Hello,

We supply film crews, survey teams and rescue services, who keep asking for an aircraft that works when the weather is bad. Please design a multirotor camera drone with a stabilised three-axis camera gimbal. We expect to sell about 30 a year. It is a premium product: reliability and easy repair in the field with hand tools come before price.

It must carry cinema cameras up to 4.5 kg on the gimbal, or other payloads up to 20 kg hung in the gimbal's place, changed over without tools. With our usual 1.9 kg camera it should hover for 15 minutes. Cameras have the 1/4-20 thread; accessories use 15 mm rods on 60 mm centres. In flight the camera should turn all the way round without limit, look straight down and 40 degrees up, and correct 20 degrees of roll each way, with the undercarriage out of the picture.

Crews fly from a pad 2.6 m across. The aircraft may stand 1.1 m tall and weigh 32 kg with gimbal and camera, which two people can lift. For the van it must go down to 1.5 m wide, standing on its own undercarriage. It lands on rough ground, often on one corner first.

It flies in rain, so we ask for IP44. If one motor stops with the camera aboard, it must still come down under control. Nothing may start by itself while people handle the batteries, and the pilot needs a remote cut-off that a lost radio link cannot trigger.

We mill, turn, laser cut, bend and print in house. Our suppliers cast, forge, stamp, extrude, weld, form and mould plastics and rubber, and make springs, foam parts and circuit boards. None of us lays up composites; we buy those as stock or catalogue parts.

Regards

---

**1. What the rotors must lift**

At the 32 kg limit, with 20 kg in place of 4.7 kg of gimbal and camera, the aircraft weighs 47 kg: 464 N.

- *Four rotors* are lightest, but cannot stay level after losing one.
- *Eight rotors* of 686 mm, with the same 124 mm between discs, need a radius of 1,058 mm. That makes 2.8 m across, too wide for the pad.
- *Six rotors* at radius 810 span 2 × (810 + 343) = 2,306 mm. I take these.

Each gives about 105 N at 4,600 rpm, 630 N in all. At the 43 kg I estimate, loaded hover draws about 141 A at 44.4 V, or 1,040 W a rotor. At 3,750 rpm that is at most 2.7 N m, against the motor's 2.8 rated. Full thrust needs about 4.0 N m, against 4.8 peak. The motors drive directly, so there is no gearbox to service. Each shaft runs in two 6901 bearings, and a clip under the lower one carries the lift.

**2. Energy and mass**

Two six-cell packs in series hold 710 Wh and can give 400 A. The mass budget is 23.5 kg: aircraft 18.8, gimbal 2.8, camera 1.9. At 2,500 W that gives 15 minutes with about an eighth left.

Moulded carbon laminate would be lighter, but nobody here lays it up. Aluminium plates, carbon stock tubes and plastic shells are quick to make and replace. They cost mass: I estimate 26.8 kg, plus 1.3 kg of leads.

**3. A frame of two plates**

Two 2 mm plates of 6061 stand 60 mm apart, with a milled clevis for each arm between them. Lift puts 105 N × 0.657 m = 69 N m into a clevis. The plates take this as a pull and a push of about 1,100 N. On four M4 screws that is 1,100 / (4 × 4 × 2) = 34 MPa at the holes, against a yield of about 275, so thin sheet is enough. One thick plate would have to bend instead. Fore-and-aft webs over the legs tie both plates to the undercarriage.

**4. Arms that fold down**

Arms that unplug would open the power connectors to rain at each journey, so they fold on an 8 mm pin and stay wired. Lift presses a tail on the arm's lug against the clevis floor. The load is 105 N × 590 mm / 40 mm = 1,550 N, which puts about 130 MPa into the tail's 16 × 12 mm root; hence 7075. The root's corners are drawn sharp: they need fillets, and their fatigue life has to be worked out. A spring bolt over the tail only stops the arm from dropping at rest.

Four arms fold 90 degrees. The two side arms meet the legs' plane, so stops hold them at 60. With the blades turned nearly level, the folded width is 1.31 m.

The spar is a bought carbon tube, 40 × 38. At the lug it sees 105 N × 0.538 m = 57 N m, or 48 MPa. A moulded shell round it keeps out rain and ducts cooling air from a slot underneath to the speed controller. It is bonded only at the pod and floats on foam rings, since nylon grows with heat and damp.

**5. Keeping water off the current**

Sealing every hinge and lead against a jet would make field repair slow. I let rain into the outer bay and drain it:

- a vacuum-formed dome, with hoods over the hinges that are open below;
- a wall between the plates round the power board, with a rubber boot for each arm's leads;
- a skirt under the dome round packs and avionics;
- potted speed controllers, with sealed plugs facing down and drip loops below them.

**6. Legs out of the picture**

Fixed legs would block the turning gimbal. These rise 64 degrees in about 6 s, using 31 of the ram's 50 mm. Lifting 0.35 kg of leg takes at most 1.8 J, so the ram averages no more than 60 N of its 300.

A landing must not reach the ram. With the leg down, lever and links stand 6 degrees past dead centre and their heels rest on the leg socket. If one leg takes the whole loaded aircraft, 430 N at 170 mm outboard of the pivot gives 73 N m, and 2.6 kN in the links. The 6 mm pins then see 46 MPa in double shear.

**7. Payload mount and gimbal**

Four posts with silicone mounts carry the payload. They give 136 N/mm together, which puts gimbal and camera near 26 Hz, below the rotors' 50 Hz in a light hover. A bayonet with unevenly spaced pins accepts the gimbal one way round. A sprung plunger locks it and three hand levers take out the play.

Endless pan needs either a slip ring or a gimbal with its own supply. I put battery and radio on the gimbal, so no lead crosses the pan bearing. All three axes use one motor design: 0.55 N m, two 6902 bearings, no gears. That torque holds a 4.5 kg camera up to 12 mm out of balance. Sliding clamps, a sliding camera plate and a sliding upright set the balance, and pins in arc slots stop roll and tilt.

**8. Power, cables and cut-off**

Each arm has its own 80 A fuse, which clears before the main switch can trip. The main switch keeps its state: a sprung button under the belly arms it, and a second one or a commanded radio signal resets it. A broken lead or lost link is meant to change nothing. The avionics are fed ahead of it. A 10 AWG pair and a signal lead run through each spar, with slack over the hinge.

**Making, for 30 aircraft a year**

- *Plates, cheeks, bulkheads:* laser cut. Pivot holes are reamed in a jig, because a laser edge is no bearing.
- *Clevises, lugs, sockets, gimbal frame:* milled from solid; no casting tool pays at this number.
- *Shafts, pins, rotor motors' bases and bells:* turned.
- *Dome:* vacuum formed in ASA to a wall of 1.6 mm, with 3 degrees of draft.
- *Arm shells:* rotationally moulded in PA6, because they are long, hollow and closed. The wall varies, so its two seats are routed to size.
- *Cones, panels, spinners, hoods:* printed in PA12 powder, then filled and painted.
- *Skirt and water wall:* printed in PETG.
- *Gaskets:* cut from foam.
- *Bought:* motors' electrical parts, controllers, packs, propellers, tubes, bearings, ram, avionics, camera.

**Assembly**

1. Build the motors; press the shaft through the upper bearing while the base's bore is still open to back it.
2. Build lug, spar, shell and motor into an arm.
3. Screw clevises, legs and power board to the lower plate; set the water wall on its gasket.
4. Pin and plug in the arms; fit the side arms' stops.
5. Close with the upper plate, then connect the main leads through its hatch.
6. Add battery tray, packs, avionics deck and dome.
7. Hang the dampers; twist in the gimbal; balance the camera.
8. Fit propellers and spinners last.

For service, six thumb screws free the dome. One screw frees a pod's cone; with panel and plugs off and two more screws undone, the speed controller slides out.

**Check against the brief**

- *20 kg payload:* met for lift; 630 N of thrust against 426 N at the estimated mass, 1.5 times. Motor heat is not shown: 2.7 N m is close to the rated 2.8, and 47 kg would take 2.9. If a loaded hover runs too hot, the motor must grow.
- *15 minutes:* missed. At 28 kg I expect about 3.3 kW and 11 minutes; the 23.5 kg budget would give 15. With 20 kg aboard the packs are empty in under 7 minutes. For the usual camera the brief needs 24 Ah packs, half as large again, so tray and deck must make room: 7/8 × 1,066 Wh / 3.7 kW = 15 minutes, to be timed in a hover. They add 2.0 kg, so the 4.5 kg camera and the 20 kg payload keep the 16 Ah packs. On the same footprint a 24 Ah pack would stand about 33 mm taller; the new heights of deck and dome have to be worked out.
- *32 kg:* to be weighed. I estimate 30 kg with the usual camera and 24 Ah packs, or 31 with a 4.5 kg camera and the 16 Ah packs. That camera on 24 Ah packs would make 32.7, which is too heavy.
- *Pad, height, van:* met; 2.31 m of 2.6, 0.97 m of 1.1 and 1.31 m of 1.5.
- *4.5 kg camera:* partly missed. For tilt and roll the slides take a centre of mass 4 to 58 mm ahead of the thread and up to about 90 above the base, to be checked for each camera. The pan arm is too short to balance it fully in pan. It must grow; its length, and that of the lead under it, have to be worked out from the balance and the swing past the legs.
- *Camera movement:* met with the legs up; endless pan, 120 degrees down, 45 up, 25 of roll each way.
- *Undercarriage out of the picture:* missed when looking sideways; a raised skid sits about 8 degrees above the lens axis, so wide lenses and upward tilts show it. The side arms' pods bar a higher lift: would the buyer accept this?
- *IP44:* missed on the gimbal, which has no seals. Motors, bay and battery contacts need them; their shapes and places have to be worked out, and their drag is to be tested. Centre and gimbal are to be spray tested. The pods miss it too: their 16 mm air slot admits the 1 mm wire that IP44 bars, and only controllers and plugs are sealed. Windings and bearings need seals of their own, and the legs' rams an IP44 rating.
- *One motor out:* to be tested. Four rotors give 420 N for at most 301 N of aircraft, but yaw can no longer be steered independently. The flight controller must be set to give up heading then, and to stay level.
- *Corner landing:* not shown. 426 N on a skid's end, 228 mm from the tee, puts 97 N m / 270 mm³ = 360 MPa into the 20 × 18 tube before any impact. A stronger tube has to be worked out, then drop tested.
- *Safe handling and cut-off:* neither is shown yet. The latching switch cuts rotors and legs, but the receiver must be set to send it no pulses when the link is lost, and tried so. The switch wakes up off, but nothing would show that it stays off with a latching button left armed, so arm and reset are separate buttons that spring back; that the rotors then stay dead while packs are plugged in is to be tested. The gimbal's own battery lies outside that switch, so its controller must be set to keep the motors off until ordered by radio; how the gimbal starts is to be tested.
- *Changeover without tools:* met, for payloads that carry the same bayonet neck.
- *Camera thread:* met; a 1/4-20 screw enters it by 4.5 mm.
- *Accessory rods:* met; the camera plate takes 15 mm rods on 60 mm centres. Plain holes would let them slide out, so a thumb lever in 5 mm of thread clamps each.
- *Field repair:* hand tools free a speed controller, but an arm's plug lies under dome, deck, packs and tray; changing an arm is to be tried outdoors.
- *Price:* not costed.

**Next**

1. Work out the room for 24 Ah packs, the longer pan arm, the seals of gimbal and pods, stronger skids and the lugs' fillets; the model that follows has none of them.
2. Fit no propellers before the arm and reset buttons are shown to work.
3. Hold release until all are in, every test named above is passed and the buyer has accepted the skids in the picture.

design.py (build123d, millimetres) builds the pieces and their assembly, and ends with product, the parts list, where each made piece names the folder of its shop programs. Its other words: bodies: what moves as one, the first standing still; joins: how the copies of a body hold; joints: a tree, each at 0 in the pose drawn; after: joints that move first; stops: copies that meet at the end of a range; loops: pins that close a linkage; springs: their two ends; cables: drawn only; order: each copy with the way it comes from, and how far; show: about six seconds of the product at work; yearly: how many are made in a year; spec: the ratings, loads, sizes and flows of such a product; drives: what moves each axis; tools: tool points with their payload; balances: it walks, flies, swims or balances. Part 1 of 5:

FILE: design.py
"""All-weather heavy-lift hexacopter with folding arms, retracting legs and a three-axis camera gimbal."""
import math
from functools import cache

from build123d import *


# ---- Airframe. The nose points to -x.
ARM_ANGLES = (30, 90, 150, 210, 270, 330)
BLADE_ANGLES = (-53, -3, 49, -56, 4, 63)
ARMS = range(6)
ROTOR_R, ARM_Z = 810, 804
HINGE_R, HINGE_Z = 220, 789
FOLD, SIDE_FOLD, SIDE_ARMS = 90, 60, (1, 4)  # the side arms fold in the legs' plane, and stop with their pods 35 short of them
BOND, TUBE_PLAY, SQUEEZE, LEAD_IN = 0.15, 0.15, 0.4, 0.6  # glue line; play on carbon tubes; on rubber plugs; chamfer of a bore
PITCH = {2: 0.4, 2.5: 0.45, 3: 0.5, 4: 0.7, 5: 0.8, 6: 1}
CLEAR = {2.5: 2.9, 3: 3.4, 4: 4.5, 5: 5.5, 6: 6.6}
PIN_PRESS = 0.02  # a dowel that only its fit keeps in an open hole has that hole reamed so much under

RIM_Z, TOP_Z, DOME_WALL, DOME_DRAFT = 776, 970, 1.6, 3
FLANK_R, FLANK_CENTRE, CROWN_R = 135, (47.5, 838), 40
STUB_END, STUB_R, STUB_Z, STUB_TAPER, STUB_BLEND = 218, 46, 817, 0.125, 10
COLLAR_L, COLLAR_WALL, COLLAR_SKIN, COLLAR_LIP, COLLAR_SPIGOT = 40, 3.5, 1.8, 5.5, 10
FOOT_R, FOOT_SCREW_R, FOOT_W, FOOT_H = 161, 170, 46, 24
SKIRT_R, SKIRT_WALL, SKIRT_BAND, SKIRT_SEAL_T, SKIRT_SEAL_FITTED = (151.5, 158.5), 1.2, (880, 884, 888), 5, 3.4

FLOOR_Z, LOWER_T, UPPER_T, FRAME_H = 780, 2, 2, 60
ROOF_Z, BELLY_Z = FLOOR_Z + FRAME_H, FLOOR_Z - LOWER_T
LOWER_R, UPPER_R, UPPER_WAIST, EDGE_BREAK = 180, 172, 163, 0.3
BARRIER_R, BARRIER_WALL, BARRIER_SKIN, BARRIER_CORNER, BOOT_Z, BOOT_HOLE, BOOT_PAD = 130, 3, 2, 40, 824, 19, 28
ARM_CORES, HARNESS_D = ((4.8, 3.2, -1.5), (4.8, -3.2, -1.5), (2, 0, 4)), 6  # diameter of each core, and its place in the boot
GASKET_T, GASKET_FITTED = 2, 1.4
HATCH, HATCH_SEAL, SWITCH_X, SWITCH = (100, 152), 6, 79, (40, 50, 16)
HARNESS_AT, VENT_AT, BELLY_VENT_AT, BUTTONS_AT = (-118, 0), (-112, -34), (56, -97), [(-110, 16), (-110, -16)]  # arm and reset
PACK_SOCKETS, PACK_SOCKET, PACK_SOCKET_PITCH, POLE_PITCH, MAIN_LEAD_D = [(110, -25), (110, 25)], (34, 17), 42, 16, 10  # QS12, 4 AWG
PACK, PACK_Y, STRAP_X, STRAP_W, STRAP_T, STRAP_SLOT, STRAP_TAIL = (190, 76, 65), 42, 68, 20, 1, 3, 50
TRAY_GAP, TRAY_T, TRAY_W, TRAY_STOP, TRAY_TAB, TRAY_BEND, PACK_PAD = 4, 1.5, 200, 10, (40, 32), 2, 1.5
STATIC_VENTS, STATIC_BORE, STATIC_H = [(0, -141), (0, 141)], 8, 30
TRAY_Z = ROOF_Z + UPPER_T + TRAY_GAP
TRAY_TOP = TRAY_Z + TRAY_T
PACK_Z = TRAY_TOP + PACK_PAD
DECK_POSTS, DECK_POST_L, DECK_T = [(x, y) for x in (-40, 40) for y in (-92, 92)], 80, 1.5
DECK_Z = TRAY_TOP + DECK_POST_L
DECK_TOP = DECK_Z + DECK_T
BOARD_D, BOARD_T, BOARD_LIFT, BOARD_HOLES = 150, 2.4, 10, [(x, y) for x in (-28, 28) for y in (-28, 28)]
BOARD_Z = FLOOR_Z + BOARD_LIFT
OUTLET_R, SIGNAL_R, FEED_R, FEED_ANGLES, REGULATOR_R = 58, 42, 66, (120, 240, 60), 110
SERVICE_AT, ARMING_AT, ENABLE_AT, RETURNS = (-58, -8), (-68, 0), (15, 37), [(-46, 7), (-46, -7)]
TERMINALS, TERMINAL_D, TERMINAL_H, TERMINAL_HOLE, PALM_T, BARREL = [(0, 14), (0, -14)], 20, 8, 9, 2.5, (11, 10, 26)  # plus, minus
TERMINAL_TOP = BOARD_Z + BOARD_T + TERMINAL_H
CAPACITORS, CAPACITOR_CAN = [(14, -34), (-14, 34), (-14, -34)], (16, 25)

# ---- Fold hinge, from the pin's axis, x outward
AXIS_UP = ARM_Z - HINGE_Z
NOSE_R, PIN_D, PIN_PLAY, BUSH_D, BUSH_L, BUSH_FLANGE = 9, 8, 0.04, 10, 12, 1
LUG_W, LUG_FACE, SOCKET_D, SOCKET_END, SOCKET_FLOOR, LUG_WAY_Z, LUG_RECESS = 48, 14, 44, 52, 9, 22.5, 26
LUG_BACK, TAIL_L, TAIL_W, TAIL_UNDER, TAIL_TOP = -7.5, 44, 16, -3, 9
CLEVIS_BACK, CLEVIS_W, CLEVIS_GAP, CLEVIS_SCREWS = -86, 66, 50.2, [(x, y) for x in (-79, -55) for y in (-29, 29)]
BOLT_D, BOLT_L, BOLT_NOSE, BOLT_TRAVEL, BOLT_BORE_END, BOLT_BOSS = 10, 36, -38, 8, -83, (-46, 18, 23)
BOLT_POCKET, LATCH_BUSH_D, LATCH_BUSH_L = (7, 12), 12, (6, 15)
LATCH_PLAY, KNOB_X, KNOB_SHANK, KNOB_L, KNOB_HEAD = 0.15, -56, 6, 22.5, 6
BOLT_Z = TAIL_TOP + LATCH_PLAY + BOLT_D / 2
SLACK_AT, SLACK_R = (-28, 41), 18  # the loop of cable that the fold draws in
FOLD_STOP, FOLD_STOP_BACK, FOLD_STOP_SCREWS = (20, 7), -34, [(-28, 0), (-16, 0)]
SPRING_D, SPRING_WIRE, SPRING_L = 6.5, 0.6, BOLT_NOSE - BOLT_L + BOLT_POCKET[1] - BOLT_BORE_END

# ---- Arm and pod, from the point where the arm's axis meets the rotor's, x outward.
SHELL_ROOT, SHELL_ROOT_D, SHELL_TAPER, SHELL_WALL, POD_BLEND = -572, 70, 0.0225, 2, 12
POD_R, POD_RIM, POD_WAIST, POD_SEAM, POD_TIP, POD_FLANK_R = 51, 66, 34, -79, -204, 1100
CONE_FLANK, CONE_WALL, CONE_SPIGOT = ((38, -124), (26, -164), (13, -192)), 1.4, 8
SEAT_WALL, CONE_PLAY = 1.2, 0.2  # the wall that is left where the moulding is routed to size for bulkhead and cone
INLET_W, INLET_ENDS, INLET_Z, GUIDE_GAP, GUIDE_H = 16, [(-57, -9), (-57, 9)], (-36, -12), 1.5, 7  # cooling air
SPAR_D, SPAR_WALL, SPAR_END, SPAR_PIN, SPAR_PIN_IN, SPAR_PIN_R = 40, 1, 14, (3, 6), 3, 18
SPAR_START = HINGE_R + SOCKET_FLOOR - ROTOR_R
FORMER_X, FORMER_L, FORMER_SQUEEZE = (-526, -200), 10, 0.8
PANEL_W, PANEL_H, PANEL_Z, PANEL_T, PANEL_SCREW_ANGLE, PANEL_SCREW_DZ = 84, 42, 9, 1.2, 47, 15
WINDOW_D, WINDOW_ANGLES = 28, (-19, 19)
MOUNT_L, MOUNT_TOP, MOUNT_FLANGE, MOUNT_KEEL, CONE_POST_L, CONE_FLOOR = 32, 23, (65, 5), -30, 100, 4
CONE_SEAT = MOUNT_KEEL - CONE_POST_L
MOTOR_SCREWS, SPREADER_SCREWS = [(x, y) for x in (-10, 10) for y in (-28, 28)], [(-18, 17), (18, 17)]
BULKHEAD_T, SPREADER_T, SPREADER_W, ESC, ESC_TOP, ESC_SCREWS = 3, 1.5, 46, (17, 35, 66), -12, [(-10, -26), (10, -56)]
ESC_X, ESC_LOW = MOUNT_L / 2 + SPREADER_T, ESC_TOP - ESC[2]
BAFFLE_W, BAFFLE_LOW, BAFFLE_SEAL_T, BAFFLE_SEAL_Y = 78, -68, 5, 34
PHASE_R, PHASE_ANGLES = 28, (-26, 0, 26)
SEALED_D, SEALED_SOCKET_L, SEALED_PLUG_L, SUPPLY_AT, PHASE_AT = 16, 16, 12, (26, 9), (26, -9)  # the controller's two plugs

# ---- Rotor motor, from the underside of its base
MOTOR_Z = MOUNT_TOP + BULKHEAD_T
BASE_D, BASE_T, TUBE_D, TUBE_TOP, MOTOR_SEAT = 68, 6, 30, 31, 23.99  # the seat is K7 for the 6901 bearings, with retaining compound
MOTOR_BEARING, SHAFT_D, SHAFT_END, SHAFT_HOLLOW, LOWER_BEARING_Z, UPPER_BEARING_Z = (12, 24, 6, 15.8), 12, -2.5, 36, 1, 23
STATOR_D, STATOR_Z, STATOR_H, STATOR_SLOTS, COIL_END = 80, 10, 20, 36, 2.5
RING_D, RING_BORE, MAGNET_BORE = 87, 84, 80.8
BELL_Z, BELL_T, BELL_BOSS, BELL_TOP, SPOKES = 34, 4, 34, 46, 6
BACKPLATE_T, HUB_T, HUB_W, PILOT_D, PROP_CIRCLE, WASHER_D, WASHER_T = 1.5, 9, 32, 10, 23, 33, 5
PROP_Z = BELL_TOP + BACKPLATE_T
WASHER_TOP = PROP_Z + HUB_T + WASHER_T
# Blade stations: radius, leading edge, chord, pitch angle, thickness, height of the leading edge over the hub's middle
BLADE = [(14, 15.5, 31, 0, 7.8, 0.2), (30, 15.5, 31, 1, 7.6, 0.5), (46, 16, 33, 7, 7.5, 2), (70, 19, 49, 18, 7, 5), (100, 21, 62, 19, 6.5, 6),
         (150, 20, 57, 14, 5.2, 6), (210, 17, 46, 10, 4, 6), (270, 14, 35, 8, 3, 6), (320, 10, 25, 7, 2.2, 6.5), (336, 7, 18, 6, 1.6, 7),
         (343, 2, 7, 6, 1, 7)]
SPINNER = [(42, 39), (43.5, 52), (37.5, 77), (23, 102), (4.5, 118.5)]
SPINNER_TIP, SPINNER_WALL, NOTCH_W, NOTCH_TOP, SPINNER_SCREW_ANGLE = 120, 1.5, 38, 60, -45

# ---- Legs, from the retract pivot, y outward
TRACK, SPLAY, LEG_L, LEG_OFFSET = 698, 15.6, 682, 14
LEG_D, SKID_D, SKID_L, SLEEVE_D, SLEEVE_BORE, SLEEVE_L, TEE_H = 25, 20, 500, 35, 19.4, 80, 58
TEE_L, TEE_SHOULDER, TEE_FLOOR, TEE_D, TEE_NECK_D, TEE_SLIT, TEE_RING = 44, 20, 13, 31, 28, (3, 36), (34, 13)
PIVOT_Y = TRACK / 2 + LEG_OFFSET * math.cos(math.radians(SPLAY)) - LEG_L * math.sin(math.radians(SPLAY))
PIVOT_Z = SLEEVE_D / 2 + LEG_OFFSET * math.sin(math.radians(SPLAY)) + LEG_L * math.cos(math.radians(SPLAY))
HANGER_TOP = BELLY_Z - PIVOT_Z
CHEEK_GAP, CHEEK_T, LEG_PIN_D, LEG_SOCKET_W, LEG_SOCKET = 32, 3, 6, 31.6, (-52, -18)
PINCH_AT, LOCK_PIVOT = (-33, -43), (-43, 23)
LEG_KEY, LEG_KEY_DROP = (4, 30), 3
# The down lock: lever and links stand 6 degrees past their dead centre, with the links' heels on the socket, so that a landing passes the
# actuator by. The ram pushes the knee down, and the same heels stop the leg when it has risen 64 degrees
KNEE_R, KNEE_ANGLE, LINK_L, LINK_W, LINK_T, LINK_PLAY, LINK_HEEL, LINK_SWING = 27.5, 9.5, 16, 12, 4, 0.1, 9, 42
HORN_R, HORN_T, LEVER_WAIST = 28.5, 8, 10
RAM_R, RAM_ANGLE, TRUNNION, ROD_D, EYE_D, EYE_L = 26, 118, (-150, 82), 8, 11, 14
# The actuator has its motor beside the screw: 36 x 20 in section, 100 from eye to eye when shut, 50 of stroke
RAM_SHUT, RAM_TRAVEL, GEARBOX, GEARBOX_Z, RAM_TUBE, RAM_MOTOR_END, RAM_EYE_W = 100, 50, (20, 36), (-23, -7), 16, -56, 12
NOSE_LOW, NOSE_WINDOW = 18, (23, 51)
LINK_GRIP = HORN_T + 2 * (LINK_PLAY + LINK_T)
WEB_Y, WEB_T, WEB_L, WEB_PITCH, WEB_SCREW_X, HANGER_UNDER, HANGER_FLANGE, RETRACT_WAY = -81, 8, 58, 20, 24, 80, (32, 6), 10
HANGER_SCREWS = [(x, WEB_Y + y) for x in (-WEB_SCREW_X, WEB_SCREW_X) for y in (-WEB_PITCH / 2, WEB_PITCH / 2)]
CHEEK_SCREWS, CHEEK_DOWELS = [(-99, 86), (-63, 86)], [(WEB_Y, 86), (-51, 86)]
DOWEL_D, DOWEL_L, DOWEL_HOLE = 5, 10, 5.1  # tight in the hanger, free in the cheek; they take a hard landing's shear

# ---- Payload mount
DAMPERS = [(x, y) for x in (-85, 85) for y in (-85, 85)]
DAMPER_PLATE_T, PAYLOAD_DROP, LOWER_DAMPER_Z, DAMPER_HOLE, DAMPER_H, POST_D, POST_NECK = 2.5, 35, 707.5, 15, 18, 13, 8
DAMPER_PRELOAD, REBOUND_WASHER = 1.25, (18, 8.4, 1)
UPPER_DAMPER_Z = BELLY_Z - PAYLOAD_DROP - DAMPER_PLATE_T
HANGERS = [(x, y) for x in (-92, 92) for y in (-42, 42)]
PAN_SCREWS = [(x, y) for x in (-18, 18) for y in (-34, 34)]
SOCKET_Z, SOCKET_OUTSIDE, SOCKET_FLANGE, NECK_D, LEVER_Z, LEVER_ANGLES = 655, 50, 6, 36, 663, (90, 180, 270)
BAYONET_Z, BAYONET_PIN, BAYONET_ANGLES = 678, (4, 10), (30, 161, 199, 330)  # uneven, so that the neck goes in one way only
BAYONET_TURN, BAYONET_R, NECK_TOP, NECK_BORE, PLUNGER_Z, PLUNGER_PIN = 19, 15, 690, 24, 670, 4

# ---- Gimbal. One motor serves all three axes; its sizes run from its front face, z toward the output
PAN_Z, ROLL_X, GIMBAL_Z, TILT_X, FORK_Y, CAMERA_Y = 625, 131, 403, -114, 5, 20
ROLL_RANGE, TILT_RANGE = (-28, 28), (-123, 48)  # between the hard stops; the controller keeps 3 degrees inside them
HOUSING_D, HOUSING_WAIST, HOUSING_L, CAP_D, CAP_L, EAR, EAR_Z = 63, 57, 41, 55, 8, (48, 36), (-31, -22)
EAR_SCREWS, HOUSING_BOSSES = [(40, -11), (40, 0), (40, 11)], (90, 180, 270)
GIMBAL_SEAT, CAP_WAY, CAP_NOTCH, SPIGOT_R, STACK_L = 27.99, 5.6, 3.4, 24.97, 14  # the seat is K7 for the 6902 bearings
GIMBAL_BEARING, GIMBAL_STATOR, GIMBAL_BORE, STUB_L, STUB_FLAT = (15, 28, 7, 19.2), (50, 30, -9, -26), 15, 21, 6.5
SHIELD_Z, FRONT_BEARING_Z, REAR_BEARING_Z, BEARING_LIP, CAP_SCREWS_Z = (-36, -26), -8.5, -34, 24.5, (-38.5, -31)
LEAD_WAY, LEAD_WAY_D, LEAD_Z, FLAT_Z, HUB_FLOOR, END_WASHER = (19.5, 0), 5, -44.8, 12, 4, (15, 5.3, 1.2)
ENCODER_Z, ENCODER_D, ENCODER_FLAT, ENCODER_T, ENCODER_HOLE_R, GIMBAL_PLUG = -39, 41, 17, 1.6, 17, (11, 20, 5)
STOP_R, STOP_SLOT, STOP_DEPTH, STOP_PROUD = 20, 6.4, 3.5, 4
PAN_ARM_W, PAN_ARM_Z, PAN_ARM_END = 36, (588, 616), 216
PAN_STOP_X, BARB, BARB_RAMP, COIL_R = 212, 1, (7, 3), 28
UPRIGHT_X, UPRIGHT_W, UPRIGHT_TOP, BAY_Z, BAY_W, BAY_FLOOR = (139, 172), 46, 624, (466, 574), 38, 142
PORT_X, PORT_Z, PORT, PORT_COVER, ANTENNA_AT = 150, (521, 555), (6, 20), (11, 32), (165.5, 561)
HOLDER_SCREWS, HOLDER_T = [(y, z) for y in (-14, 14) for z in (459, 580)], 5
GIMBAL_BATTERY, GIMBAL_BATTERY_Z = (46, 44, 114), 446
CONTACTS, CONTACTS_UP, CONTACTS_L, BATTERY_KEY = (20, 10), 40, 6, (14, 3)
FORK_H, FORK_T, FORK_HALF, FORK_BACK, BEAM_HALF, FORK_KNEE, FORK_HUB = 36, 13, 153, (112, 130), 112, 50, (48, 42)
FORK_SCREWS_Z = (-11, 11)
FORK_DOWEL, FORK_DOWEL_HOLE, FORK_DOWELS = (3, 10), 3.03, [(116, -15), (126, 15)]  # tight in the beam, free in the arm
TILT_MOTOR_Y = -FORK_HALF - EAR_Z[1]
COLUMN_Y, COLUMN_D, COLUMN_Z, RAIL_D, RAIL_X, RAIL_Z = 110, 18, (-122, -10), 14, 17, -80
HEAD, HEAD_Z, HEAD_BOSS, HEAD_SLEEVE, HEAD_THREADS = (26, 24), (-25, 17), 23, -34, [(-6, 10), (6, 10)]
CLAMP_REACH, CLAMP_PINCH, RAIL_SEAT, IDLER_BEARING, IDLER_SEAT = 20, -15, 6, (8, 16, 5, 10.6), 7
CRADLE_W, CRADLE_X, CRADLE_Z, CAMERA_PLATE_T, CRADLE_SCREWS = 76, (-40, 30), (-91, -68), 10, [(0, -12), (0, 12)]
CRADLE_LEVER_Y, CRADLE_BORE, BRIDGE_X, ROD_Y, ROD_Z = 32, 14.2, (-62, -50), 30, -66
CAMERA_Z, LENS_UP, LENS_MOUNT_X, TRIPOD_BACK = CRADLE_Z[1] + CAMERA_PLATE_T, 94, -31, 62
TRIPOD_X = LENS_MOUNT_X + TRIPOD_BACK
PLATE_SLIDE, TRIPOD_SLIDE, NUT_SLOT, VIDEO_LINK = (-3, 27), 24, (7.2, 5.5), (46, 60, 18)

X, Y, Z = Vector(1, 0, 0), Vector(0, 1, 0), Vector(0, 0, 1)
CUT, KEEP = Mode.SUBTRACT, Mode.INTERSECT
FOOTED = (Align.CENTER, Align.CENTER, Align.MIN)


# ================================================================ features

def polar(r, angle):
    return r * math.cos(math.radians(angle)), r * math.sin(math.radians(angle))


def both(size):
    return -size / 2, size / 2


def across_x(x):
    """Sketch plane (y, z) at x, extruding toward +x."""
    return Plane.YZ.offset(x)


def across_y(y):
    """Sketch plane (x, z) at y, extruding toward -y."""
    return Plane.XZ.offset(-y)


def level(z):
    return Plane.XY.offset(z)


def outline(corners):
    """A face through corners (u, v) or (u, v, radius)."""
    with BuildSketch() as sketch:
        Polygon(*[c[:2] for c in corners], align=None)
        for c in corners:
            if len(c) > 2:
                fillet(sketch.vertices().sort_by_distance((c[0], c[1], 0))[0], c[2])
    return sketch.face()


def oblong(u, v, radius):
    return [(u[0], v[0], radius), (u[1], v[0], radius), (u[1], v[1], radius), (u[0], v[1], radius)]


def prism(plane, corners, length, mode=Mode.ADD):
    extrude(plane * outline(corners), length, dir=plane.z_dir, mode=mode)


def block(x, y, z, radius=0, mode=Mode.ADD):
    """A box between pairs of coordinates, its upright edges rounded."""
    prism(level(min(z)), [c if radius else c[:2] for c in oblong(x, y, radius)], abs(z[1] - z[0]), mode)


def rod(d, at, along, length, mode=Mode.ADD):
    with Locations(Plane(origin=at, z_dir=along)):
        Cylinder(d / 2, length, align=FOOTED, mode=mode)


def hole(d, at, along, depth):
    rod(d, at, along, depth, CUT)


def lead_in(d, at, along, size=LEAD_IN):
    """Chamfers the mouth of a bore."""
    with Locations(Plane(origin=at, z_dir=along)):
        Cone(d / 2 + size, d / 2, size, align=FOOTED, mode=CUT)


def tapped(d, at, along, depth):
    """A blind thread, with its tap drill run on."""
    hole(d, at, along, depth)
    hole(d - PITCH[d], at, along, depth + 2 * PITCH[d])


def slot(width, a, b, plane, depth):
    with BuildSketch(plane) as sketch:
        SlotCenterPoint(((a[0] + b[0]) / 2, (a[1] + b[1]) / 2), b, width)
    extrude(sketch.sketch, depth, mode=CUT)


def turned(profile, mode=Mode.ADD):
    """Revolves (radius, z) corners about z."""
    revolve(Plane.XZ * outline(profile), Axis.Z, mode=mode)


def ring(outside, inside, z, mode=Mode.ADD):
    turned([(inside / 2, z[0]), (outside / 2, z[0]), (outside / 2, z[1]), (inside / 2, z[1])], mode)


def hexagon(across_flats, z, mode=Mode.ADD):
    prism(level(z[0]), [polar(across_flats / math.sqrt(3), 60 * k) for k in range(6)], z[1] - z[0], mode)


@cache
def make_turned(*profile):
    with BuildPart() as piece:
        turned(profile)
    return piece.part


def make_ring(outside, inside, length):
    return make_turned((inside / 2, 0), (outside / 2, 0), (outside / 2, length), (inside / 2, length))


# ================================================================ standard parts

@cache
def make_cap_screw(d, length):  # ISO 4762
    head = {2.5: 4.5, 3: 5.5, 4: 7, 5: 8.5, 6: 10}[d]
    with BuildPart() as screw:
        turned([(0, -length), (d / 2 - 0.3, -length), (d / 2, 0.3 - length), (d / 2, 0), (head / 2, 0), (head / 2, 0.9 * d), (head / 2 - 0.1 * d, d),
                (0, d)])
        hexagon({2.5: 2, 3: 2.5, 4: 3, 5: 4, 6: 5}[d], (0.45 * d, d), CUT)
    return screw.part


@cache
def make_button_screw(d, length):  # ISO 7380
    head, high = {2.5: (4.7, 1.4), 3: (5.7, 1.65), 4: (7.6, 2.2)}[d]
    with BuildPart() as screw:
        turned([(0, -length), (d / 2 - 0.3, -length), (d / 2, 0.3 - length), (d / 2, 0), (head / 2, 0), (head / 2, 0.2 * high),
                (0.4 * head, 0.65 * high), (0.27 * head, high), (0, high)])
        hexagon({2.5: 1.5, 3: 2, 4: 2.5}[d], (0.3 * high, high), CUT)
    return screw.part


@cache
def make_set_screw(d, length):  # ISO 4026
    with BuildPart() as screw:
        turned([(0, -length), (d / 2 - 0.5, -length), (d / 2, 0.5 - length), (d / 2, 0), (0, 0)])
        hexagon(d / 2, (-2, 0), CUT)
    return screw.part


@cache
def make_standoff(d, flats, length):
    with BuildPart() as post:
        hexagon(flats, (0, length))
        hole(d, (0, 0, 0), Z, length)
    return post.part


@cache
def make_cone_post():
    with BuildPart() as post:
        hexagon(5.5, (0, CONE_POST_L))
        rod(3, (0, 0, CONE_POST_L), Z, 6)
        hole(3, (0, 0, 0), Z, 9)
    return post.part


def make_dowel(d, length):  # ISO 2338
    r, c = d / 2, d / 10
    return make_turned((0, 0), (r - c, 0), (r, c), (r, length - c), (r - c, length), (0, length))


@cache
def make_thumb_screw():
    with BuildPart() as screw:
        turned([(0, -10), (1.5, -10), (2, -9.5), (2, 0), (4, 0), (4, 3), (0, 3)])
        prism(level(3), toothed(20, 6.5, 7, 0.5), 3.5)
    return screw.part


@cache
def make_nut(d, flats, high):  # ISO 4032, ISO 4035
    with BuildPart() as nut:
        hexagon(flats, (0, high))
        hole(d, (0, 0, 0), Z, high)
    return nut.part


@cache
def make_clip(groove, outside, thick):  # DIN 6799
    with BuildPart() as clip:
        ring(outside, groove, (0, thick))
        block((0, outside), both(0.85 * groove), (0, thick), mode=CUT)
    return clip.part


def make_inner_ring(bore, outside, width, land):
    return make_ring(land, bore, width)


def make_outer_ring(bore, outside, width, land):
    a, b, c = land / 2 + 0.1, outside / 2 - (land - bore) / 2, outside / 2
    return make_turned((a, 0.3), (b, 0.3), (b, 0), (c, 0), (c, width), (b, width), (b, width - 0.3), (a, width - 0.3))


def make_lead_bush(hole_d, length, wall=0.7):
    a, b, tight = hole_d / 2 - wall, hole_d / 2, (hole_d + SQUEEZE) / 2
    return make_turned((a, -length), (b - 0.3, -length), (tight, 0.8 - length), (tight, 0), (b + 0.9, 0), (b + 0.9, 0.8), (a, 0.8))


@cache
def make_grommet(panel, *cores):
    """Slit to go round its cores, each of which it grips; its cone is pushed through the panel, whose hole lets the plugs pass."""
    b = BOOT_HOLE / 2
    with BuildPart() as grommet:
        turned([(0, -3), (b - 0.5, -3), (b + 0.8, -0.6), (b + 0.8, 0), (b, 0), (b, panel), (b + 3, panel), (b + 3, panel + 2, 1.4), (0, panel + 2)])
        for d, x, y in cores:
            hole(d, (x, y, -3), Z, panel + 5)
    return grommet.part


# ================================================================ dome and collars

def arch(x, inset, low):
    """The section of a stub or collar at radius x: a half circle on two drafted legs."""
    r, lean = STUB_R + (STUB_END - x) * STUB_TAPER - inset, math.radians(DOME_DRAFT)
    knee, foot = (r * math.cos(lean), STUB_Z + r * math.sin(lean)), r / math.cos(lean) + (STUB_Z - low) * math.tan(lean)
    with BuildSketch(across_x(x)) as sketch:
        with BuildLine():
            Polyline((-knee[0], knee[1]), (-foot, low), (foot, low), knee)
            ThreePointArc(knee, (0, STUB_Z + r), (-knee[0], knee[1]))
        make_face()
    return sketch.sketch.face()


def tunnel(start, end, inset, low):
    return Solid.make_loft([arch(x, inset, low).outer_wire() for x in (start, end)], ruled=True)


def dome_radius(z, inset):
    lean = math.radians(DOME_DRAFT)
    return FLANK_CENTRE[0] + (FLANK_R - inset) / math.cos(lean) + (FLANK_CENTRE[1] - z) * math.tan(lean)


@cache
def dome_body(inset, stub_end, low):
    """The solid dome with its six stubs, so far inside the skin."""
    flank = lambda angle: Vector(FLANK_CENTRE) + Vector(polar(FLANK_R - inset, angle))
    crown = math.degrees(math.asin((TOP_Z - CROWN_R - FLANK_CENTRE[1]) / (FLANK_R - CROWN_R)))
    flat = (FLANK_CENTRE[0] + polar(FLANK_R - CROWN_R, crown)[0], TOP_Z - inset)
    with BuildPart() as dome:
        with BuildSketch(Plane.XZ):
            with BuildLine():
                Polyline(flat, (0, flat[1]), (0, low), (dome_radius(low, inset), low), flank(DOME_DRAFT))
                ThreePointArc(flank(DOME_DRAFT), flank(45), flank(crown))
                RadiusArc(flank(crown), flat, inset - CROWN_R)
            make_face()
        revolve(axis=Axis.Z)
        add([tunnel(150, stub_end, inset, low).rotate(Axis.Z, a) for a in ARM_ANGLES])
        roots = [e for e in dome.edges() if e.geom_type not in (GeomType.LINE, GeomType.CIRCLE) and low + 1 < e.position_at(0.5).Z < 880
                 and all(165 < math.hypot(e.position_at(t).X, e.position_at(t).Y) < 190 for t in (0, 0.5, 1))]
        fillet(roots, STUB_BLEND + inset)
    return dome.part


@cache
def make_dome():
    with BuildPart() as dome:
        add(dome_body(0, STUB_END, RIM_Z - 10))
        add(dome_body(DOME_WALL, STUB_END + 5, RIM_Z - 12), mode=CUT)
        split(bisect_by=level(RIM_Z), keep=Keep.TOP)
    return dome.part


@cache
def make_collar():
    """The rain hood over a fold hinge, open below; its spigot is bonded into the stub."""
    end = STUB_END + COLLAR_L
    with BuildPart() as collar:
        add(tunnel(STUB_END + BOND, end, 0, RIM_Z))
        fillet([e for e in collar.faces().sort_by(Axis.X)[-1].edges() if e.center().Z > RIM_Z + 1], 4)
        add(tunnel(STUB_END - COLLAR_SPIGOT, STUB_END + BOND, DOME_WALL + BOND, RIM_Z))
        add(tunnel(STUB_END - COLLAR_SPIGOT - 1, end - COLLAR_LIP, COLLAR_WALL, RIM_Z - 1), mode=CUT)
        add(tunnel(end - COLLAR_LIP - 1, end + 1, COLLAR_LIP, RIM_Z - 1), mode=CUT)
        add(tunnel(STUB_END + COLLAR_WALL, end - COLLAR_LIP, COLLAR_SKIN, RIM_Z - 1), mode=CUT)
    return collar.part


@cache
def make_dome_foot():
    z = FLOOR_Z + GASKET_FITTED
    wall = lambda h: dome_radius(z + h, DOME_WALL + BOND)
    with BuildPart() as foot:
        turned([(FOOT_R, z), (wall(0), z), (wall(FOOT_H), z + FOOT_H), (wall(FOOT_H) - 2.5, z + FOOT_H), (wall(FOOT_H) - 2.5, z + 3),
                (FOOT_R, z + 3)])
        block((FOOT_R, 200), both(FOOT_W), (z, z + FOOT_H), mode=KEEP)
        block((FOOT_SCREW_R - 6, wall(FOOT_H) - 1.5), both(12), (z, z + 12))
        rod(8, (FOOT_SCREW_R, 0, FLOOR_Z), Z, GASKET_FITTED)
        hole(5, (FOOT_SCREW_R, 0, FLOOR_Z), Z, 11)
    return foot.part


@cache
def make_dome_gasket():
    with BuildPart() as gasket:
        block((FOOT_R + 1, LOWER_R - 2), both(FOOT_W - 2), (0, GASKET_T), 2)
        hole(9, (FOOT_SCREW_R, 0, 0), Z, GASKET_T)
    return gasket.part


def make_rain_skirt():
    """Bonded into the dome over the stubs, it stands on the upper plate and shuts packs, plugs and avionics off from the open collars"""
    (inner, outer), foot = SKIRT_R, ROOF_Z + UPPER_T + SKIRT_SEAL_FITTED
    band = [(FLANK_CENTRE[0] + math.sqrt((FLANK_R - DOME_WALL - BOND / 2) ** 2 - (z - FLANK_CENTRE[1]) ** 2), z) for z in SKIRT_BAND]
    return make_turned((inner, foot), (outer, foot), *band, *[(r - 1.1 * SKIRT_WALL, z) for r, z in band[::-1]], (outer - 0.6, foot + 1.6),
                       (inner, foot + 1.6))


def make_skirt_gasket():
    return make_ring(2 * SKIRT_R[1], 2 * SKIRT_R[0], SKIRT_SEAL_T)


# ================================================================ arm, pod and spinner

def arm_radius(x):
    return SHELL_ROOT_D / 2 - (x - SHELL_ROOT) * SHELL_TAPER


def pod_radius(z, inset=0):
    return POD_R - POD_FLANK_R + math.sqrt((POD_FLANK_R - inset) ** 2 - min(z - POD_WAIST, 0) ** 2)


@cache
def barrel(inset, low, high):
    with BuildPart() as body:
        with BuildSketch(Plane.XZ):
            with BuildLine():
                side = [(pod_radius(z, inset), z) for z in (low, (low + POD_WAIST) / 2, POD_WAIST)]
                ThreePointArc(*side)
                Polyline(side[2], (POD_R - inset, high), (0, high), (0, low), side[0])
            make_face()
        revolve(axis=Axis.Z)
    return body.part


@cache
def shell_body(inset, past):
    """The solid arm and barrel, so far inside the skin and so far past their three mouths."""
    root, end = SHELL_ROOT - past, -30
    with BuildPart() as body:
        add(barrel(inset, POD_SEAM - past, POD_RIM + past))
        with Locations(Plane(origin=(root, 0, 0), x_dir=-Z, z_dir=X)):
            Cone(arm_radius(root) - inset, arm_radius(end) - inset, end - root, align=FOOTED)
        fillet([e for e in body.edges() if e.geom_type == GeomType.BSPLINE], POD_BLEND + inset)
    return body.part


def panel_screws():
    """Where each panel screw enters the barrel, and its outward direction."""
    return [(Vector(*polar(pod_radius(z), a), z), Vector(*polar(1, a), 0)) for a in both(2 * PANEL_SCREW_ANGLE)
            for z in (PANEL_Z - PANEL_SCREW_DZ, PANEL_Z + PANEL_SCREW_DZ)]


RIM_SEAT_R, CONE_SEAT_R = POD_R - SEAT_WALL, round(pod_radius(POD_SEAM, SEAT_WALL), 1)


@cache
def make_arm_shell():
    with BuildPart() as shell:
        add(shell_body(0, 0))
        add(shell_body(SHELL_WALL, 2), mode=CUT)
        hole(2 * RIM_SEAT_R, (0, 0, MOUNT_TOP), Z, POD_RIM)
        hole(2 * CONE_SEAT_R, (0, 0, POD_SEAM), Z, CONE_SPIGOT)
        for a in WINDOW_ANGLES:  # service holes behind the panel
            hole(WINDOW_D, (*polar(40, a), PANEL_Z), (*polar(1, a), 0), 12)
        for at, out in panel_screws():
            hole(2.5, at + out, -out, 5)
        slot(INLET_W, *INLET_ENDS, level(INLET_Z[0]), INLET_Z[1] - INLET_Z[0])  # the air inlet faces down, out of the rain
    return shell.part


@cache
def make_pod_panel():
    with BuildPart() as panel:
        add(barrel(-PANEL_T, -20, 40))
        add(barrel(0, -22, 42), mode=CUT)
        prism(across_x(0), oblong(both(PANEL_W), (PANEL_Z - PANEL_H / 2, PANEL_Z + PANEL_H / 2), 4), 60, KEEP)
        for at, out in panel_screws():
            hole(2.5, at + out * 3, -out, 5)
    return panel.part


@cache
def make_nut_strip():
    """Bonded behind each side of the service holes; the panel's screws are threaded into it"""
    with BuildPart() as strip:
        add(barrel(SHELL_WALL + BOND, PANEL_Z - 21, POD_WAIST + 1))
        add(barrel(SHELL_WALL + 7, PANEL_Z - 22, POD_WAIST + 2), mode=CUT)
        prism(level(PANEL_Z - 20), [(0, 0), polar(70, -6), polar(70, 6)], 40, KEEP)
        for z in (PANEL_Z - PANEL_SCREW_DZ, PANEL_Z + PANEL_SCREW_DZ):
            hole(1.7, (POD_R, 0, z), -X, 12)
    return strip.part


@cache
def make_pod_cone():
    """The tail of the pod. One screw, reached through the drain at its tip, holds it; behind it lie the motor's screws
    and the speed controller's plugs."""
    seam, neck = pod_radius(POD_SEAM), CONE_SEAT_R - CONE_PLAY
    top, floor, bore, tube, sump = POD_SEAM + CONE_SPIGOT, CONE_SEAT - CONE_FLOOR, 3.2, 4.6, POD_TIP + 4
    with BuildPart() as cone:
        with BuildSketch(Plane.XZ):
            with BuildLine():
                Spline((seam, POD_SEAM), *CONE_FLANK, (bore, POD_TIP), tangents=[(-0.11, -1), (-1, -0.5)], tangent_scalars=(1, 0.8))
                Polyline((bore, POD_TIP), (bore, floor), (CLEAR[3] / 2, floor), (CLEAR[3] / 2, CONE_SEAT), (tube, CONE_SEAT), (tube, sump))
                Spline((tube, sump), *[(r - CONE_WALL * 1.15, z) for r, z in CONE_FLANK[::-1]], (neck - CONE_WALL, POD_SEAM - 8))
                Polyline((neck - CONE_WALL, POD_SEAM - 8), (neck - CONE_WALL, top), (neck, top), (neck, POD_SEAM), (seam, POD_SEAM))
            make_face()
        revolve(axis=Axis.Z)
        hole(3, (-tube, 0, sump + 2), X, 2 * tube)
    return cone.part


@cache
def make_spinner():
    """The rain cap: its skirt dips into the pod's rim, and the blades leave through two notches."""
    inner = [(r - SPINNER_WALL * k, z) for (r, z), k in zip(SPINNER[:-1], (1, 1, 1.1, 1.3))] + [(0, SPINNER_TIP - 3)]
    screws = [polar(PROP_CIRCLE / 2, SPINNER_SCREW_ANGLE + a) for a in (0, 180)]
    with BuildPart() as spinner:
        with BuildSketch(Plane.XZ):
            with BuildLine():
                flank = Spline(*SPINNER)
                TangentArc(SPINNER[-1], (0, SPINNER_TIP), tangent=flank % 1)
                Line((0, SPINNER_TIP), inner[-1])
                Spline(*inner)
                Line(inner[0], SPINNER[0])
            make_face()
        revolve(axis=Axis.Z)
        for x, y in screws:
            with BuildPart(mode=Mode.PRIVATE) as post:
                rod(8, (x, y, WASHER_TOP), Z, 60)
                turned([(0, WASHER_TOP), (23, WASHER_TOP), (23, 101), (14.5, 109.5), (0, 119)], KEEP)
            add(post.part)
            hole(5.2, (x, y, WASHER_TOP + 4), Z, 60)
            hole(CLEAR[2.5], (x, y, WASHER_TOP), Z, 4)
        prism(across_x(-50), oblong(both(NOTCH_W), (30, NOTCH_TOP), 3), 100, CUT)
    return spinner.part


def aerofoil(radius, lead, chord, angle, thick, rise):
    half = lambda s: thick * (1.48 * math.sqrt(s) - 0.63 * s - 1.76 * s * s + 1.42 * s ** 3 - 0.51 * s ** 4) + 0.25 * s
    camber = lambda s: 4 * s * (1 - s) * 0.04 * chord * min(angle / 6, 1)
    point = lambda s, side: Vector(radius, lead, HUB_T / 2 + rise) + Vector(0, -s * chord, camber(s) + side * half(s)).rotate(Axis.X, angle)
    steps = (1, 0.75, 0.5, 0.28, 0.12, 0.03)
    points = [*(point(s, 1) for s in steps), point(0, 0), *(point(s, -1) for s in steps[::-1])]
    return Wire([Edge.make_spline(points, parameters=list(range(len(points)))), Edge.make_line(points[-1], points[0])])


@cache
def make_propeller(anticlockwise):
    with BuildPart() as propeller:
        block((-22, 22), both(HUB_W + 1), (0, HUB_T), 5)
        blade = Solid.make_loft([aerofoil(*station) for station in BLADE])
        add([blade, blade.rotate(Axis.Z, 180)])
        hole(PILOT_D, (0, 0, 0), Z, HUB_T)
        for k in range(4):
            hole(4.2, (*polar(PROP_CIRCLE / 2, 90 * k), 0), Z, HUB_T)
        if not anticlockwise:
            mirror(about=Plane.XZ, mode=Mode.REPLACE)
    return propeller.part


# ================================================================ centre frame

def at_hinge(angle, x, y):
    p = Vector(HINGE_R + x, y).rotate(Axis.Z, angle)
    return p.X, p.Y


CLEVIS_HOLES = [at_hinge(a, x, y) for a in ARM_ANGLES for x, y in CLEVIS_SCREWS]
WEB_HOLES = [(x, side * (PIVOT_Y + y)) for side in (-1, 1) for x, y in HANGER_SCREWS]
FOOT_ANGLES = [a + 30 for a in ARM_ANGLES]
PACK_SOCKET_SCREWS = [(x, y + v) for x, y in PACK_SOCKETS for v in both(PACK_SOCKET_PITCH)]


def drilled(d, places, depth, z=0):
    with Locations(*[(x, y, z) for x, y in places]):
        Cylinder(d / 2, depth, align=FOOTED, mode=CUT)


@cache
def make_lower_plate():
    with BuildPart() as plate:
        rod(2 * LOWER_R, (0, 0, 0), Z, LOWER_T)
        for a in ARM_ANGLES:
            slot(KNOB_SHANK + 2, at_hinge(a, KNOB_X - BOLT_TRAVEL, 0), at_hinge(a, KNOB_X, 0), Plane.XY, LOWER_T)
        for a in FOOT_ANGLES:  # low vents and drains, outside the barrier
            slot(5, polar(154, a - 7), polar(154, a + 7), Plane.XY, LOWER_T)
        chamfer(plate.faces().filter_by(Plane.XY).edges(), EDGE_BREAK)
        drilled(CLEAR[4], CLEVIS_HOLES + HANGERS + WEB_HOLES + [polar(FOOT_SCREW_R, a) for a in FOOT_ANGLES], LOWER_T)
        drilled(CLEAR[3], BOARD_HOLES, LOWER_T)
        drilled(RETRACT_WAY, [(0, side * (PIVOT_Y + WEB_Y)) for side in (-1, 1)], LOWER_T)
        drilled(8.3, BUTTONS_AT, LOWER_T)
        drilled(10, [BELLY_VENT_AT], LOWER_T)
    return plate.part


@cache
def make_upper_plate():
    with BuildPart() as plate:
        prism(Plane.XY, [c for a in ARM_ANGLES for c in ((*polar(UPPER_WAIST, a - 20), 8), (*at_hinge(a, UPPER_R - HINGE_R, -36), 4),
                (*at_hinge(a, UPPER_R - HINGE_R, 36), 4), (*polar(UPPER_WAIST, a + 20), 8))], UPPER_T)
        block(both(HATCH[0]), both(HATCH[1]), (0, UPPER_T), 10, CUT)  # the hatch to the power board, closed by the battery tray
        chamfer(plate.faces().filter_by(Plane.XY).edges(), EDGE_BREAK)
        drilled(CLEAR[4], CLEVIS_HOLES + WEB_HOLES + DECK_POSTS, UPPER_T)
        drilled(BOOT_HOLE, [HARNESS_AT], UPPER_T)
        drilled(10, [VENT_AT], UPPER_T)
        drilled(STATIC_BORE, STATIC_VENTS, UPPER_T)
        for x, y in PACK_SOCKETS:
            block([x + u for u in both(PACK_SOCKET[1] + 0.6)], [y + v for v in both(PACK_SOCKET[0] + 0.6)], (0, UPPER_T), 0.6, CUT)
        drilled(CLEAR[3], PACK_SOCKET_SCREWS, UPPER_T)
    return plate.part


@cache
def make_static_vent():
    """The barometer's way to outside air: a standpipe over the sheltered bay outside the barrier, slotted under its cap.
    One on each side evens out the wind."""
    r = STATIC_BORE / 2
    with BuildPart() as vent:
        turned([(r, 0), (r + 4, 0), (r + 4, 1.5), (r + 1.5, 1.5), (r + 1.5, STATIC_H), (0, STATIC_H), (0, STATIC_H - 1.5), (r, STATIC_H - 1.5)])
        with Locations((0, 0, STATIC_H - 5.5)), PolarLocations(r + 1, 6):
            Box(4, 0.9, 8, mode=CUT)
    return vent.part


@cache
def make_hatch_gasket():
    with BuildPart() as gasket:
        block(both(HATCH[0] + 2 * HATCH_SEAL), both(HATCH[1] + 2 * HATCH_SEAL), (0, HATCH_SEAL), 10 + HATCH_SEAL)
        block(both(HATCH[0]), both(HATCH[1]), (0, HATCH_SEAL), 10, CUT)
    return gasket.part


@cache
def make_leg_web():
    """Two stand fore and aft between the plates over a retract, so that both plates take the leg's moments; an arm's leads pass the window."""
    with BuildPart() as web:
        block(both(WEB_L), both(WEB_T), (0, FRAME_H))
        prism(across_y(WEB_T / 2), oblong(both(37), (8, FRAME_H - 8), 9), WEB_T, CUT)
        for x in (-WEB_SCREW_X, WEB_SCREW_X):
            tapped(4, (x, 0, 0), Z, 9.5)
            tapped(4, (x, 0, FRAME_H), -Z, 9.5)
    return web.part


def barrier_line(grow):
    return [(*polar((BARRIER_R + grow) / math.cos(math.radians(30)), a), BARRIER_CORNER + grow) for a in FOOT_ANGLES]


@cache
def make_barrier():
    """The inner wall that keeps rain from the power board; a pad brings it to the thickness that each arm's boot grips."""
    high = FRAME_H - 2 * GASKET_FITTED
    with BuildPart() as wall:
        prism(Plane.XY, barrier_line(0), high)
        prism(Plane.XY, barrier_line(-BARRIER_SKIN), high, CUT)
        with PolarLocations(BARRIER_R - BARRIER_WALL / 2, len(ARMS), ARM_ANGLES[0]):
            Box(BARRIER_WALL, BOOT_PAD, high, align=FOOTED)
        for a in ARM_ANGLES:
            hole(BOOT_HOLE, (*polar(BARRIER_R - 5, a), BOOT_Z - FLOOR_Z - GASKET_FITTED), (*polar(1, a), 0), 8)
    return wall.part


@cache
def make_barrier_gasket():
    with BuildPart() as gasket:
        prism(Plane.XY, barrier_line(3.5), GASKET_T)
        prism(Plane.XY, barrier_line(-BARRIER_WALL - 3), GASKET_T, CUT)
    return gasket.part


TRAY_END = PACK[0] / 2 + 2.5


def pierce_tray():
    inner, outer = PACK_Y - PACK[1] / 2, PACK_Y + PACK[1] / 2
    drilled(CLEAR[4], DECK_POSTS, TRAY_T)
    for x in (-STRAP_X, STRAP_X):
        for y in ((-outer - STRAP_SLOT, -outer), (-inner, inner), (outer, outer + STRAP_SLOT)):
            block([x + u for u in both(STRAP_W + 1)], y, (0, TRAY_T), 0.5, CUT)

@cache
def make_battery_tray():
    """The two tall tabs keep the packs from going forward, off their plugs; unplugged, they are lifted out over the low stop behind."""
    a, b, top = TRAY_END, TRAY_END + TRAY_T, TRAY_T + TRAY_STOP
    with BuildPart() as tray:
        prism(across_y(TRAY_W / 2), [(-b, top), (-b, 0, TRAY_BEND + TRAY_T), (b, 0, TRAY_BEND + TRAY_T), (b, top), (a, top), (a, TRAY_T, TRAY_BEND),
                                     (-a, TRAY_T, TRAY_BEND), (-a, top)], TRAY_W)
        for y in (-PACK_Y, PACK_Y):
            prism(across_x(-b), oblong([y + v for v in both(TRAY_TAB[0])], (top - 5, TRAY_T + TRAY_TAB[1]), 4), TRAY_T)
        pierce_tray()
    return tray.part


@cache
def make_deck():
    with BuildPart() as deck:
        prism(Plane.XY, [(x * u, y * v, 10) for x, y, turn in ((1, 1, 1), (-1, 1, -1), (-1, -1, 1), (1, -1, -1)) for u,
                         v in ((98, 36), (48, 100))[::turn]], DECK_T)
        drilled(CLEAR[4], DECK_POSTS, DECK_T)
        drilled(32, [(x, y) for x in (-47, 47) for y in (-55, 55)], DECK_T)
        block((34, 88), both(60), (0, DECK_T), 10, CUT)
    return deck.part


@cache
def make_power_board():
    with BuildPart() as board:
        rod(BOARD_D, (0, 0, 0), Z, BOARD_T)
        drilled(3.2, BOARD_HOLES, BOARD_T)
        drilled(4.5, [at_hinge(a, OUTLET_R - HINGE_R, y) for a in ARM_ANGLES for y in both(7.2)], BOARD_T)  # XT60 pins
        drilled(TERMINAL_HOLE, TERMINALS, BOARD_T)
    return board.part


def make_terminal():
    return make_turned((3, -BOARD_T), (TERMINAL_HOLE / 2 - 0.1, -BOARD_T), (TERMINAL_HOLE / 2 - 0.1, 0), (TERMINAL_D / 2, 0),
                       (TERMINAL_D / 2, TERMINAL_H), (3, TERMINAL_H))


@cache
def make_cable_lug():
    d, start, end = BARREL
    with BuildPart() as lug:
        block((-7, start + 2), both(14), (0, PALM_T), 4)
        rod(d, (start, 0, d / 2 + 0.5), X, end - start)
        hole(CLEAR[6], (0, 0, 0), Z, PALM_T)
    return lug.part


@cache
def make_terminal_guard():
    """Sits on both terminals, under the lugs. Its forks keep the lugs from turning, and its wall parts plus from minus."""
    pole, fork = TERMINALS[0][1], BARREL[0] + 1
    with BuildPart() as guard:
        for x, y in TERMINALS:
            rod(TERMINAL_D + 3, (x, y, 0), Z, TERMINAL_H - 0.2)
        block((-10, BARREL[2] - 2), both(3), (0, TERMINAL_H + 12))
        block((-3, 3), both(2 * pole), (0, TERMINAL_H - 0.2))
        block((BARREL[2] - 8, BARREL[2] - 2), both(2 * pole + fork + 5), (0, TERMINAL_H + 10))
        for _, y in TERMINALS:
            block((0, BARREL[2]), [y + v for v in both(fork)], (TERMINAL_H + 0.3, 30), mode=CUT)
        drilled(TERMINAL_D + 0.5, TERMINALS, TERMINAL_H)
    return guard.part


def make_capacitor():
    d, high = CAPACITOR_CAN
    return make_turned((0, 0), (d / 2, 0), (d / 2, high, 1), (0, high))


@cache
def make_module(length, width, height):
    """A cased unit of the avionics, with a recessed lid and a row of sockets."""
    with BuildPart() as case:
        block(both(length), both(width), (0, height), 4)
        block(both(length - 6), both(width - 6), (height - 0.5, height), 2, CUT)
        block((-length / 2, 2 - length / 2), both(width - 12), (height / 2 - 2, height / 2 + 2), mode=CUT)
    return case.part


@cache
def make_pad(length, width, thick):
    with BuildPart() as pad:
        block(both(length), both(width), (0, thick), 3)
    return pad.part


@cache
def make_pack():
    with BuildPart() as pack:
        prism(across_x(-PACK[0] / 2), oblong(both(PACK[1]), (0, PACK[2]), 4), PACK[0])
    return pack.part


@cache
def make_strap():
    """290 go round pack and tray; the tail is pulled tight through the buckle and laid back over 120."""
    half, top = PACK[1] / 2, PACK[2] + STRAP_T
    with BuildPart() as strap:
        prism(across_x(-STRAP_W / 2), oblong(both(PACK[1] + 2 * STRAP_T), (-PACK_PAD - TRAY_T - STRAP_T, top), 1.4), STRAP_W)
        prism(across_x(-STRAP_W / 2), oblong((4 - half, half + 2 * STRAP_T), (top - STRAP_TAIL, top + STRAP_T), 2.4), STRAP_W)
        block(both(STRAP_W + 6), (-half + 1, -half + 9), (PACK[2], top + 3), 2)
        prism(across_x(-STRAP_W / 2), oblong(both(PACK[1]), (-PACK_PAD - TRAY_T, PACK[2]), 0.4), STRAP_W, CUT)
    return strap.part


def keyed(length, width):
    """The outline of an XT plug, with two corners cut as its key."""
    a, b, c = length / 2, width / 2, width / 3
    return [(-b, -a), (b, -a), (b, a - c), (b - c, a), (c - b, a), (-b, a - c)]


@cache
def make_socket(length, width, flanged):
    with BuildPart() as socket:
        prism(level(-8 if flanged else 0), keyed(length, width), 22 if flanged else 15)
        if flanged:
            block(both(width + 4), both(PACK_SOCKET_PITCH + 7), (0, 5), 5)
            drilled(3, [(0, y) for y in both(PACK_SOCKET_PITCH)], 5)
        prism(level(7 if flanged else 8), keyed(length - 2, width - 2), 8, CUT)
    return socket.part


@cache
def make_plug(length, width):
    with BuildPart() as plug:
        prism(level(-7), keyed(length - 2, width - 2), 7)
        prism(level(0), keyed(length, width), 8)
    return plug.part


@cache
def make_push_button():
    with BuildPart() as button:
        turned([(0, -15), (3.2, -15), (3.2, -11), (4, -11), (4, 0), (6, 0), (6, 1), (5, 2), (3, 2), (3, 3.5, 1), (0, 3.5)])
        for y in (-2, 2):
            block(both(2), (y - 0.3, y + 0.3), (-19, -15))
    return button.part


# ================================================================ fold hinge

@cache
def make_clevis():
    top, boss_x, boss_w, boss_top = FRAME_H - NOSE_R, *BOLT_BOSS
    with BuildPart() as clevis:
        prism(across_y(CLEVIS_W / 2), [(CLEVIS_BACK, -NOSE_R), (NOSE_R, -NOSE_R, 8), (NOSE_R, 6, 8), (-48, top), (CLEVIS_BACK, top)], CLEVIS_W)
        for window in (oblong((-81, -52), (5, 36), 5.5), oblong((-74, -60), (-2, 46), 5.5), [(-46, -1, 5.5), (6.5, -1, 7.5), (-46, 40.5, 5.5)]):
            prism(across_y(CLEVIS_W / 2), window, CLEVIS_W, CUT)
        block((CLEVIS_BACK, NOSE_R), both(CLEVIS_GAP), (TAIL_UNDER, top), mode=CUT)
        block((-NOSE_R, 30), both(CLEVIS_GAP), (-NOSE_R, 0), mode=CUT)
        for side in (-1, 1):
            block((-16, 30), (side * 12, side * CLEVIS_GAP / 2), (-NOSE_R, 0), 6.3, CUT)
            block((-82, -48), (side * 10.5, side * 23.5), (-NOSE_R, 0), 6.3, CUT)
            prism(level(-NOSE_R), [(x, side * (CLEVIS_GAP / 2 + y)) for x, y in ((4, 0), (NOSE_R, 0), (NOSE_R, 1.5))], FRAME_H, CUT)  # lead-in
        block((CLEVIS_BACK, boss_x), both(boss_w), (TAIL_UNDER, boss_top))
        hole(LATCH_BUSH_D, (boss_x, 0, BOLT_Z), -X, boss_x - BOLT_BORE_END)
        lead_in(LATCH_BUSH_D, (boss_x, 0, BOLT_Z), -X)
        slot(KNOB_SHANK + 0.2, (KNOB_X - BOLT_TRAVEL + 0.1, 0), (KNOB_X - 0.1, 0), level(-NOSE_R), NOSE_R + BOLT_Z - 3)
        hole(PIN_D, (0, -CLEVIS_W / 2, 0), Y, CLEVIS_W)
        drilled(4, FOLD_STOP_SCREWS, NOSE_R + TAIL_UNDER, -NOSE_R)
        for x, y in CLEVIS_SCREWS:
            tapped(4, (x, y, -NOSE_R), Z, 9.5)
            tapped(4, (x, y, top), -Z, 10)
    return clevis.part
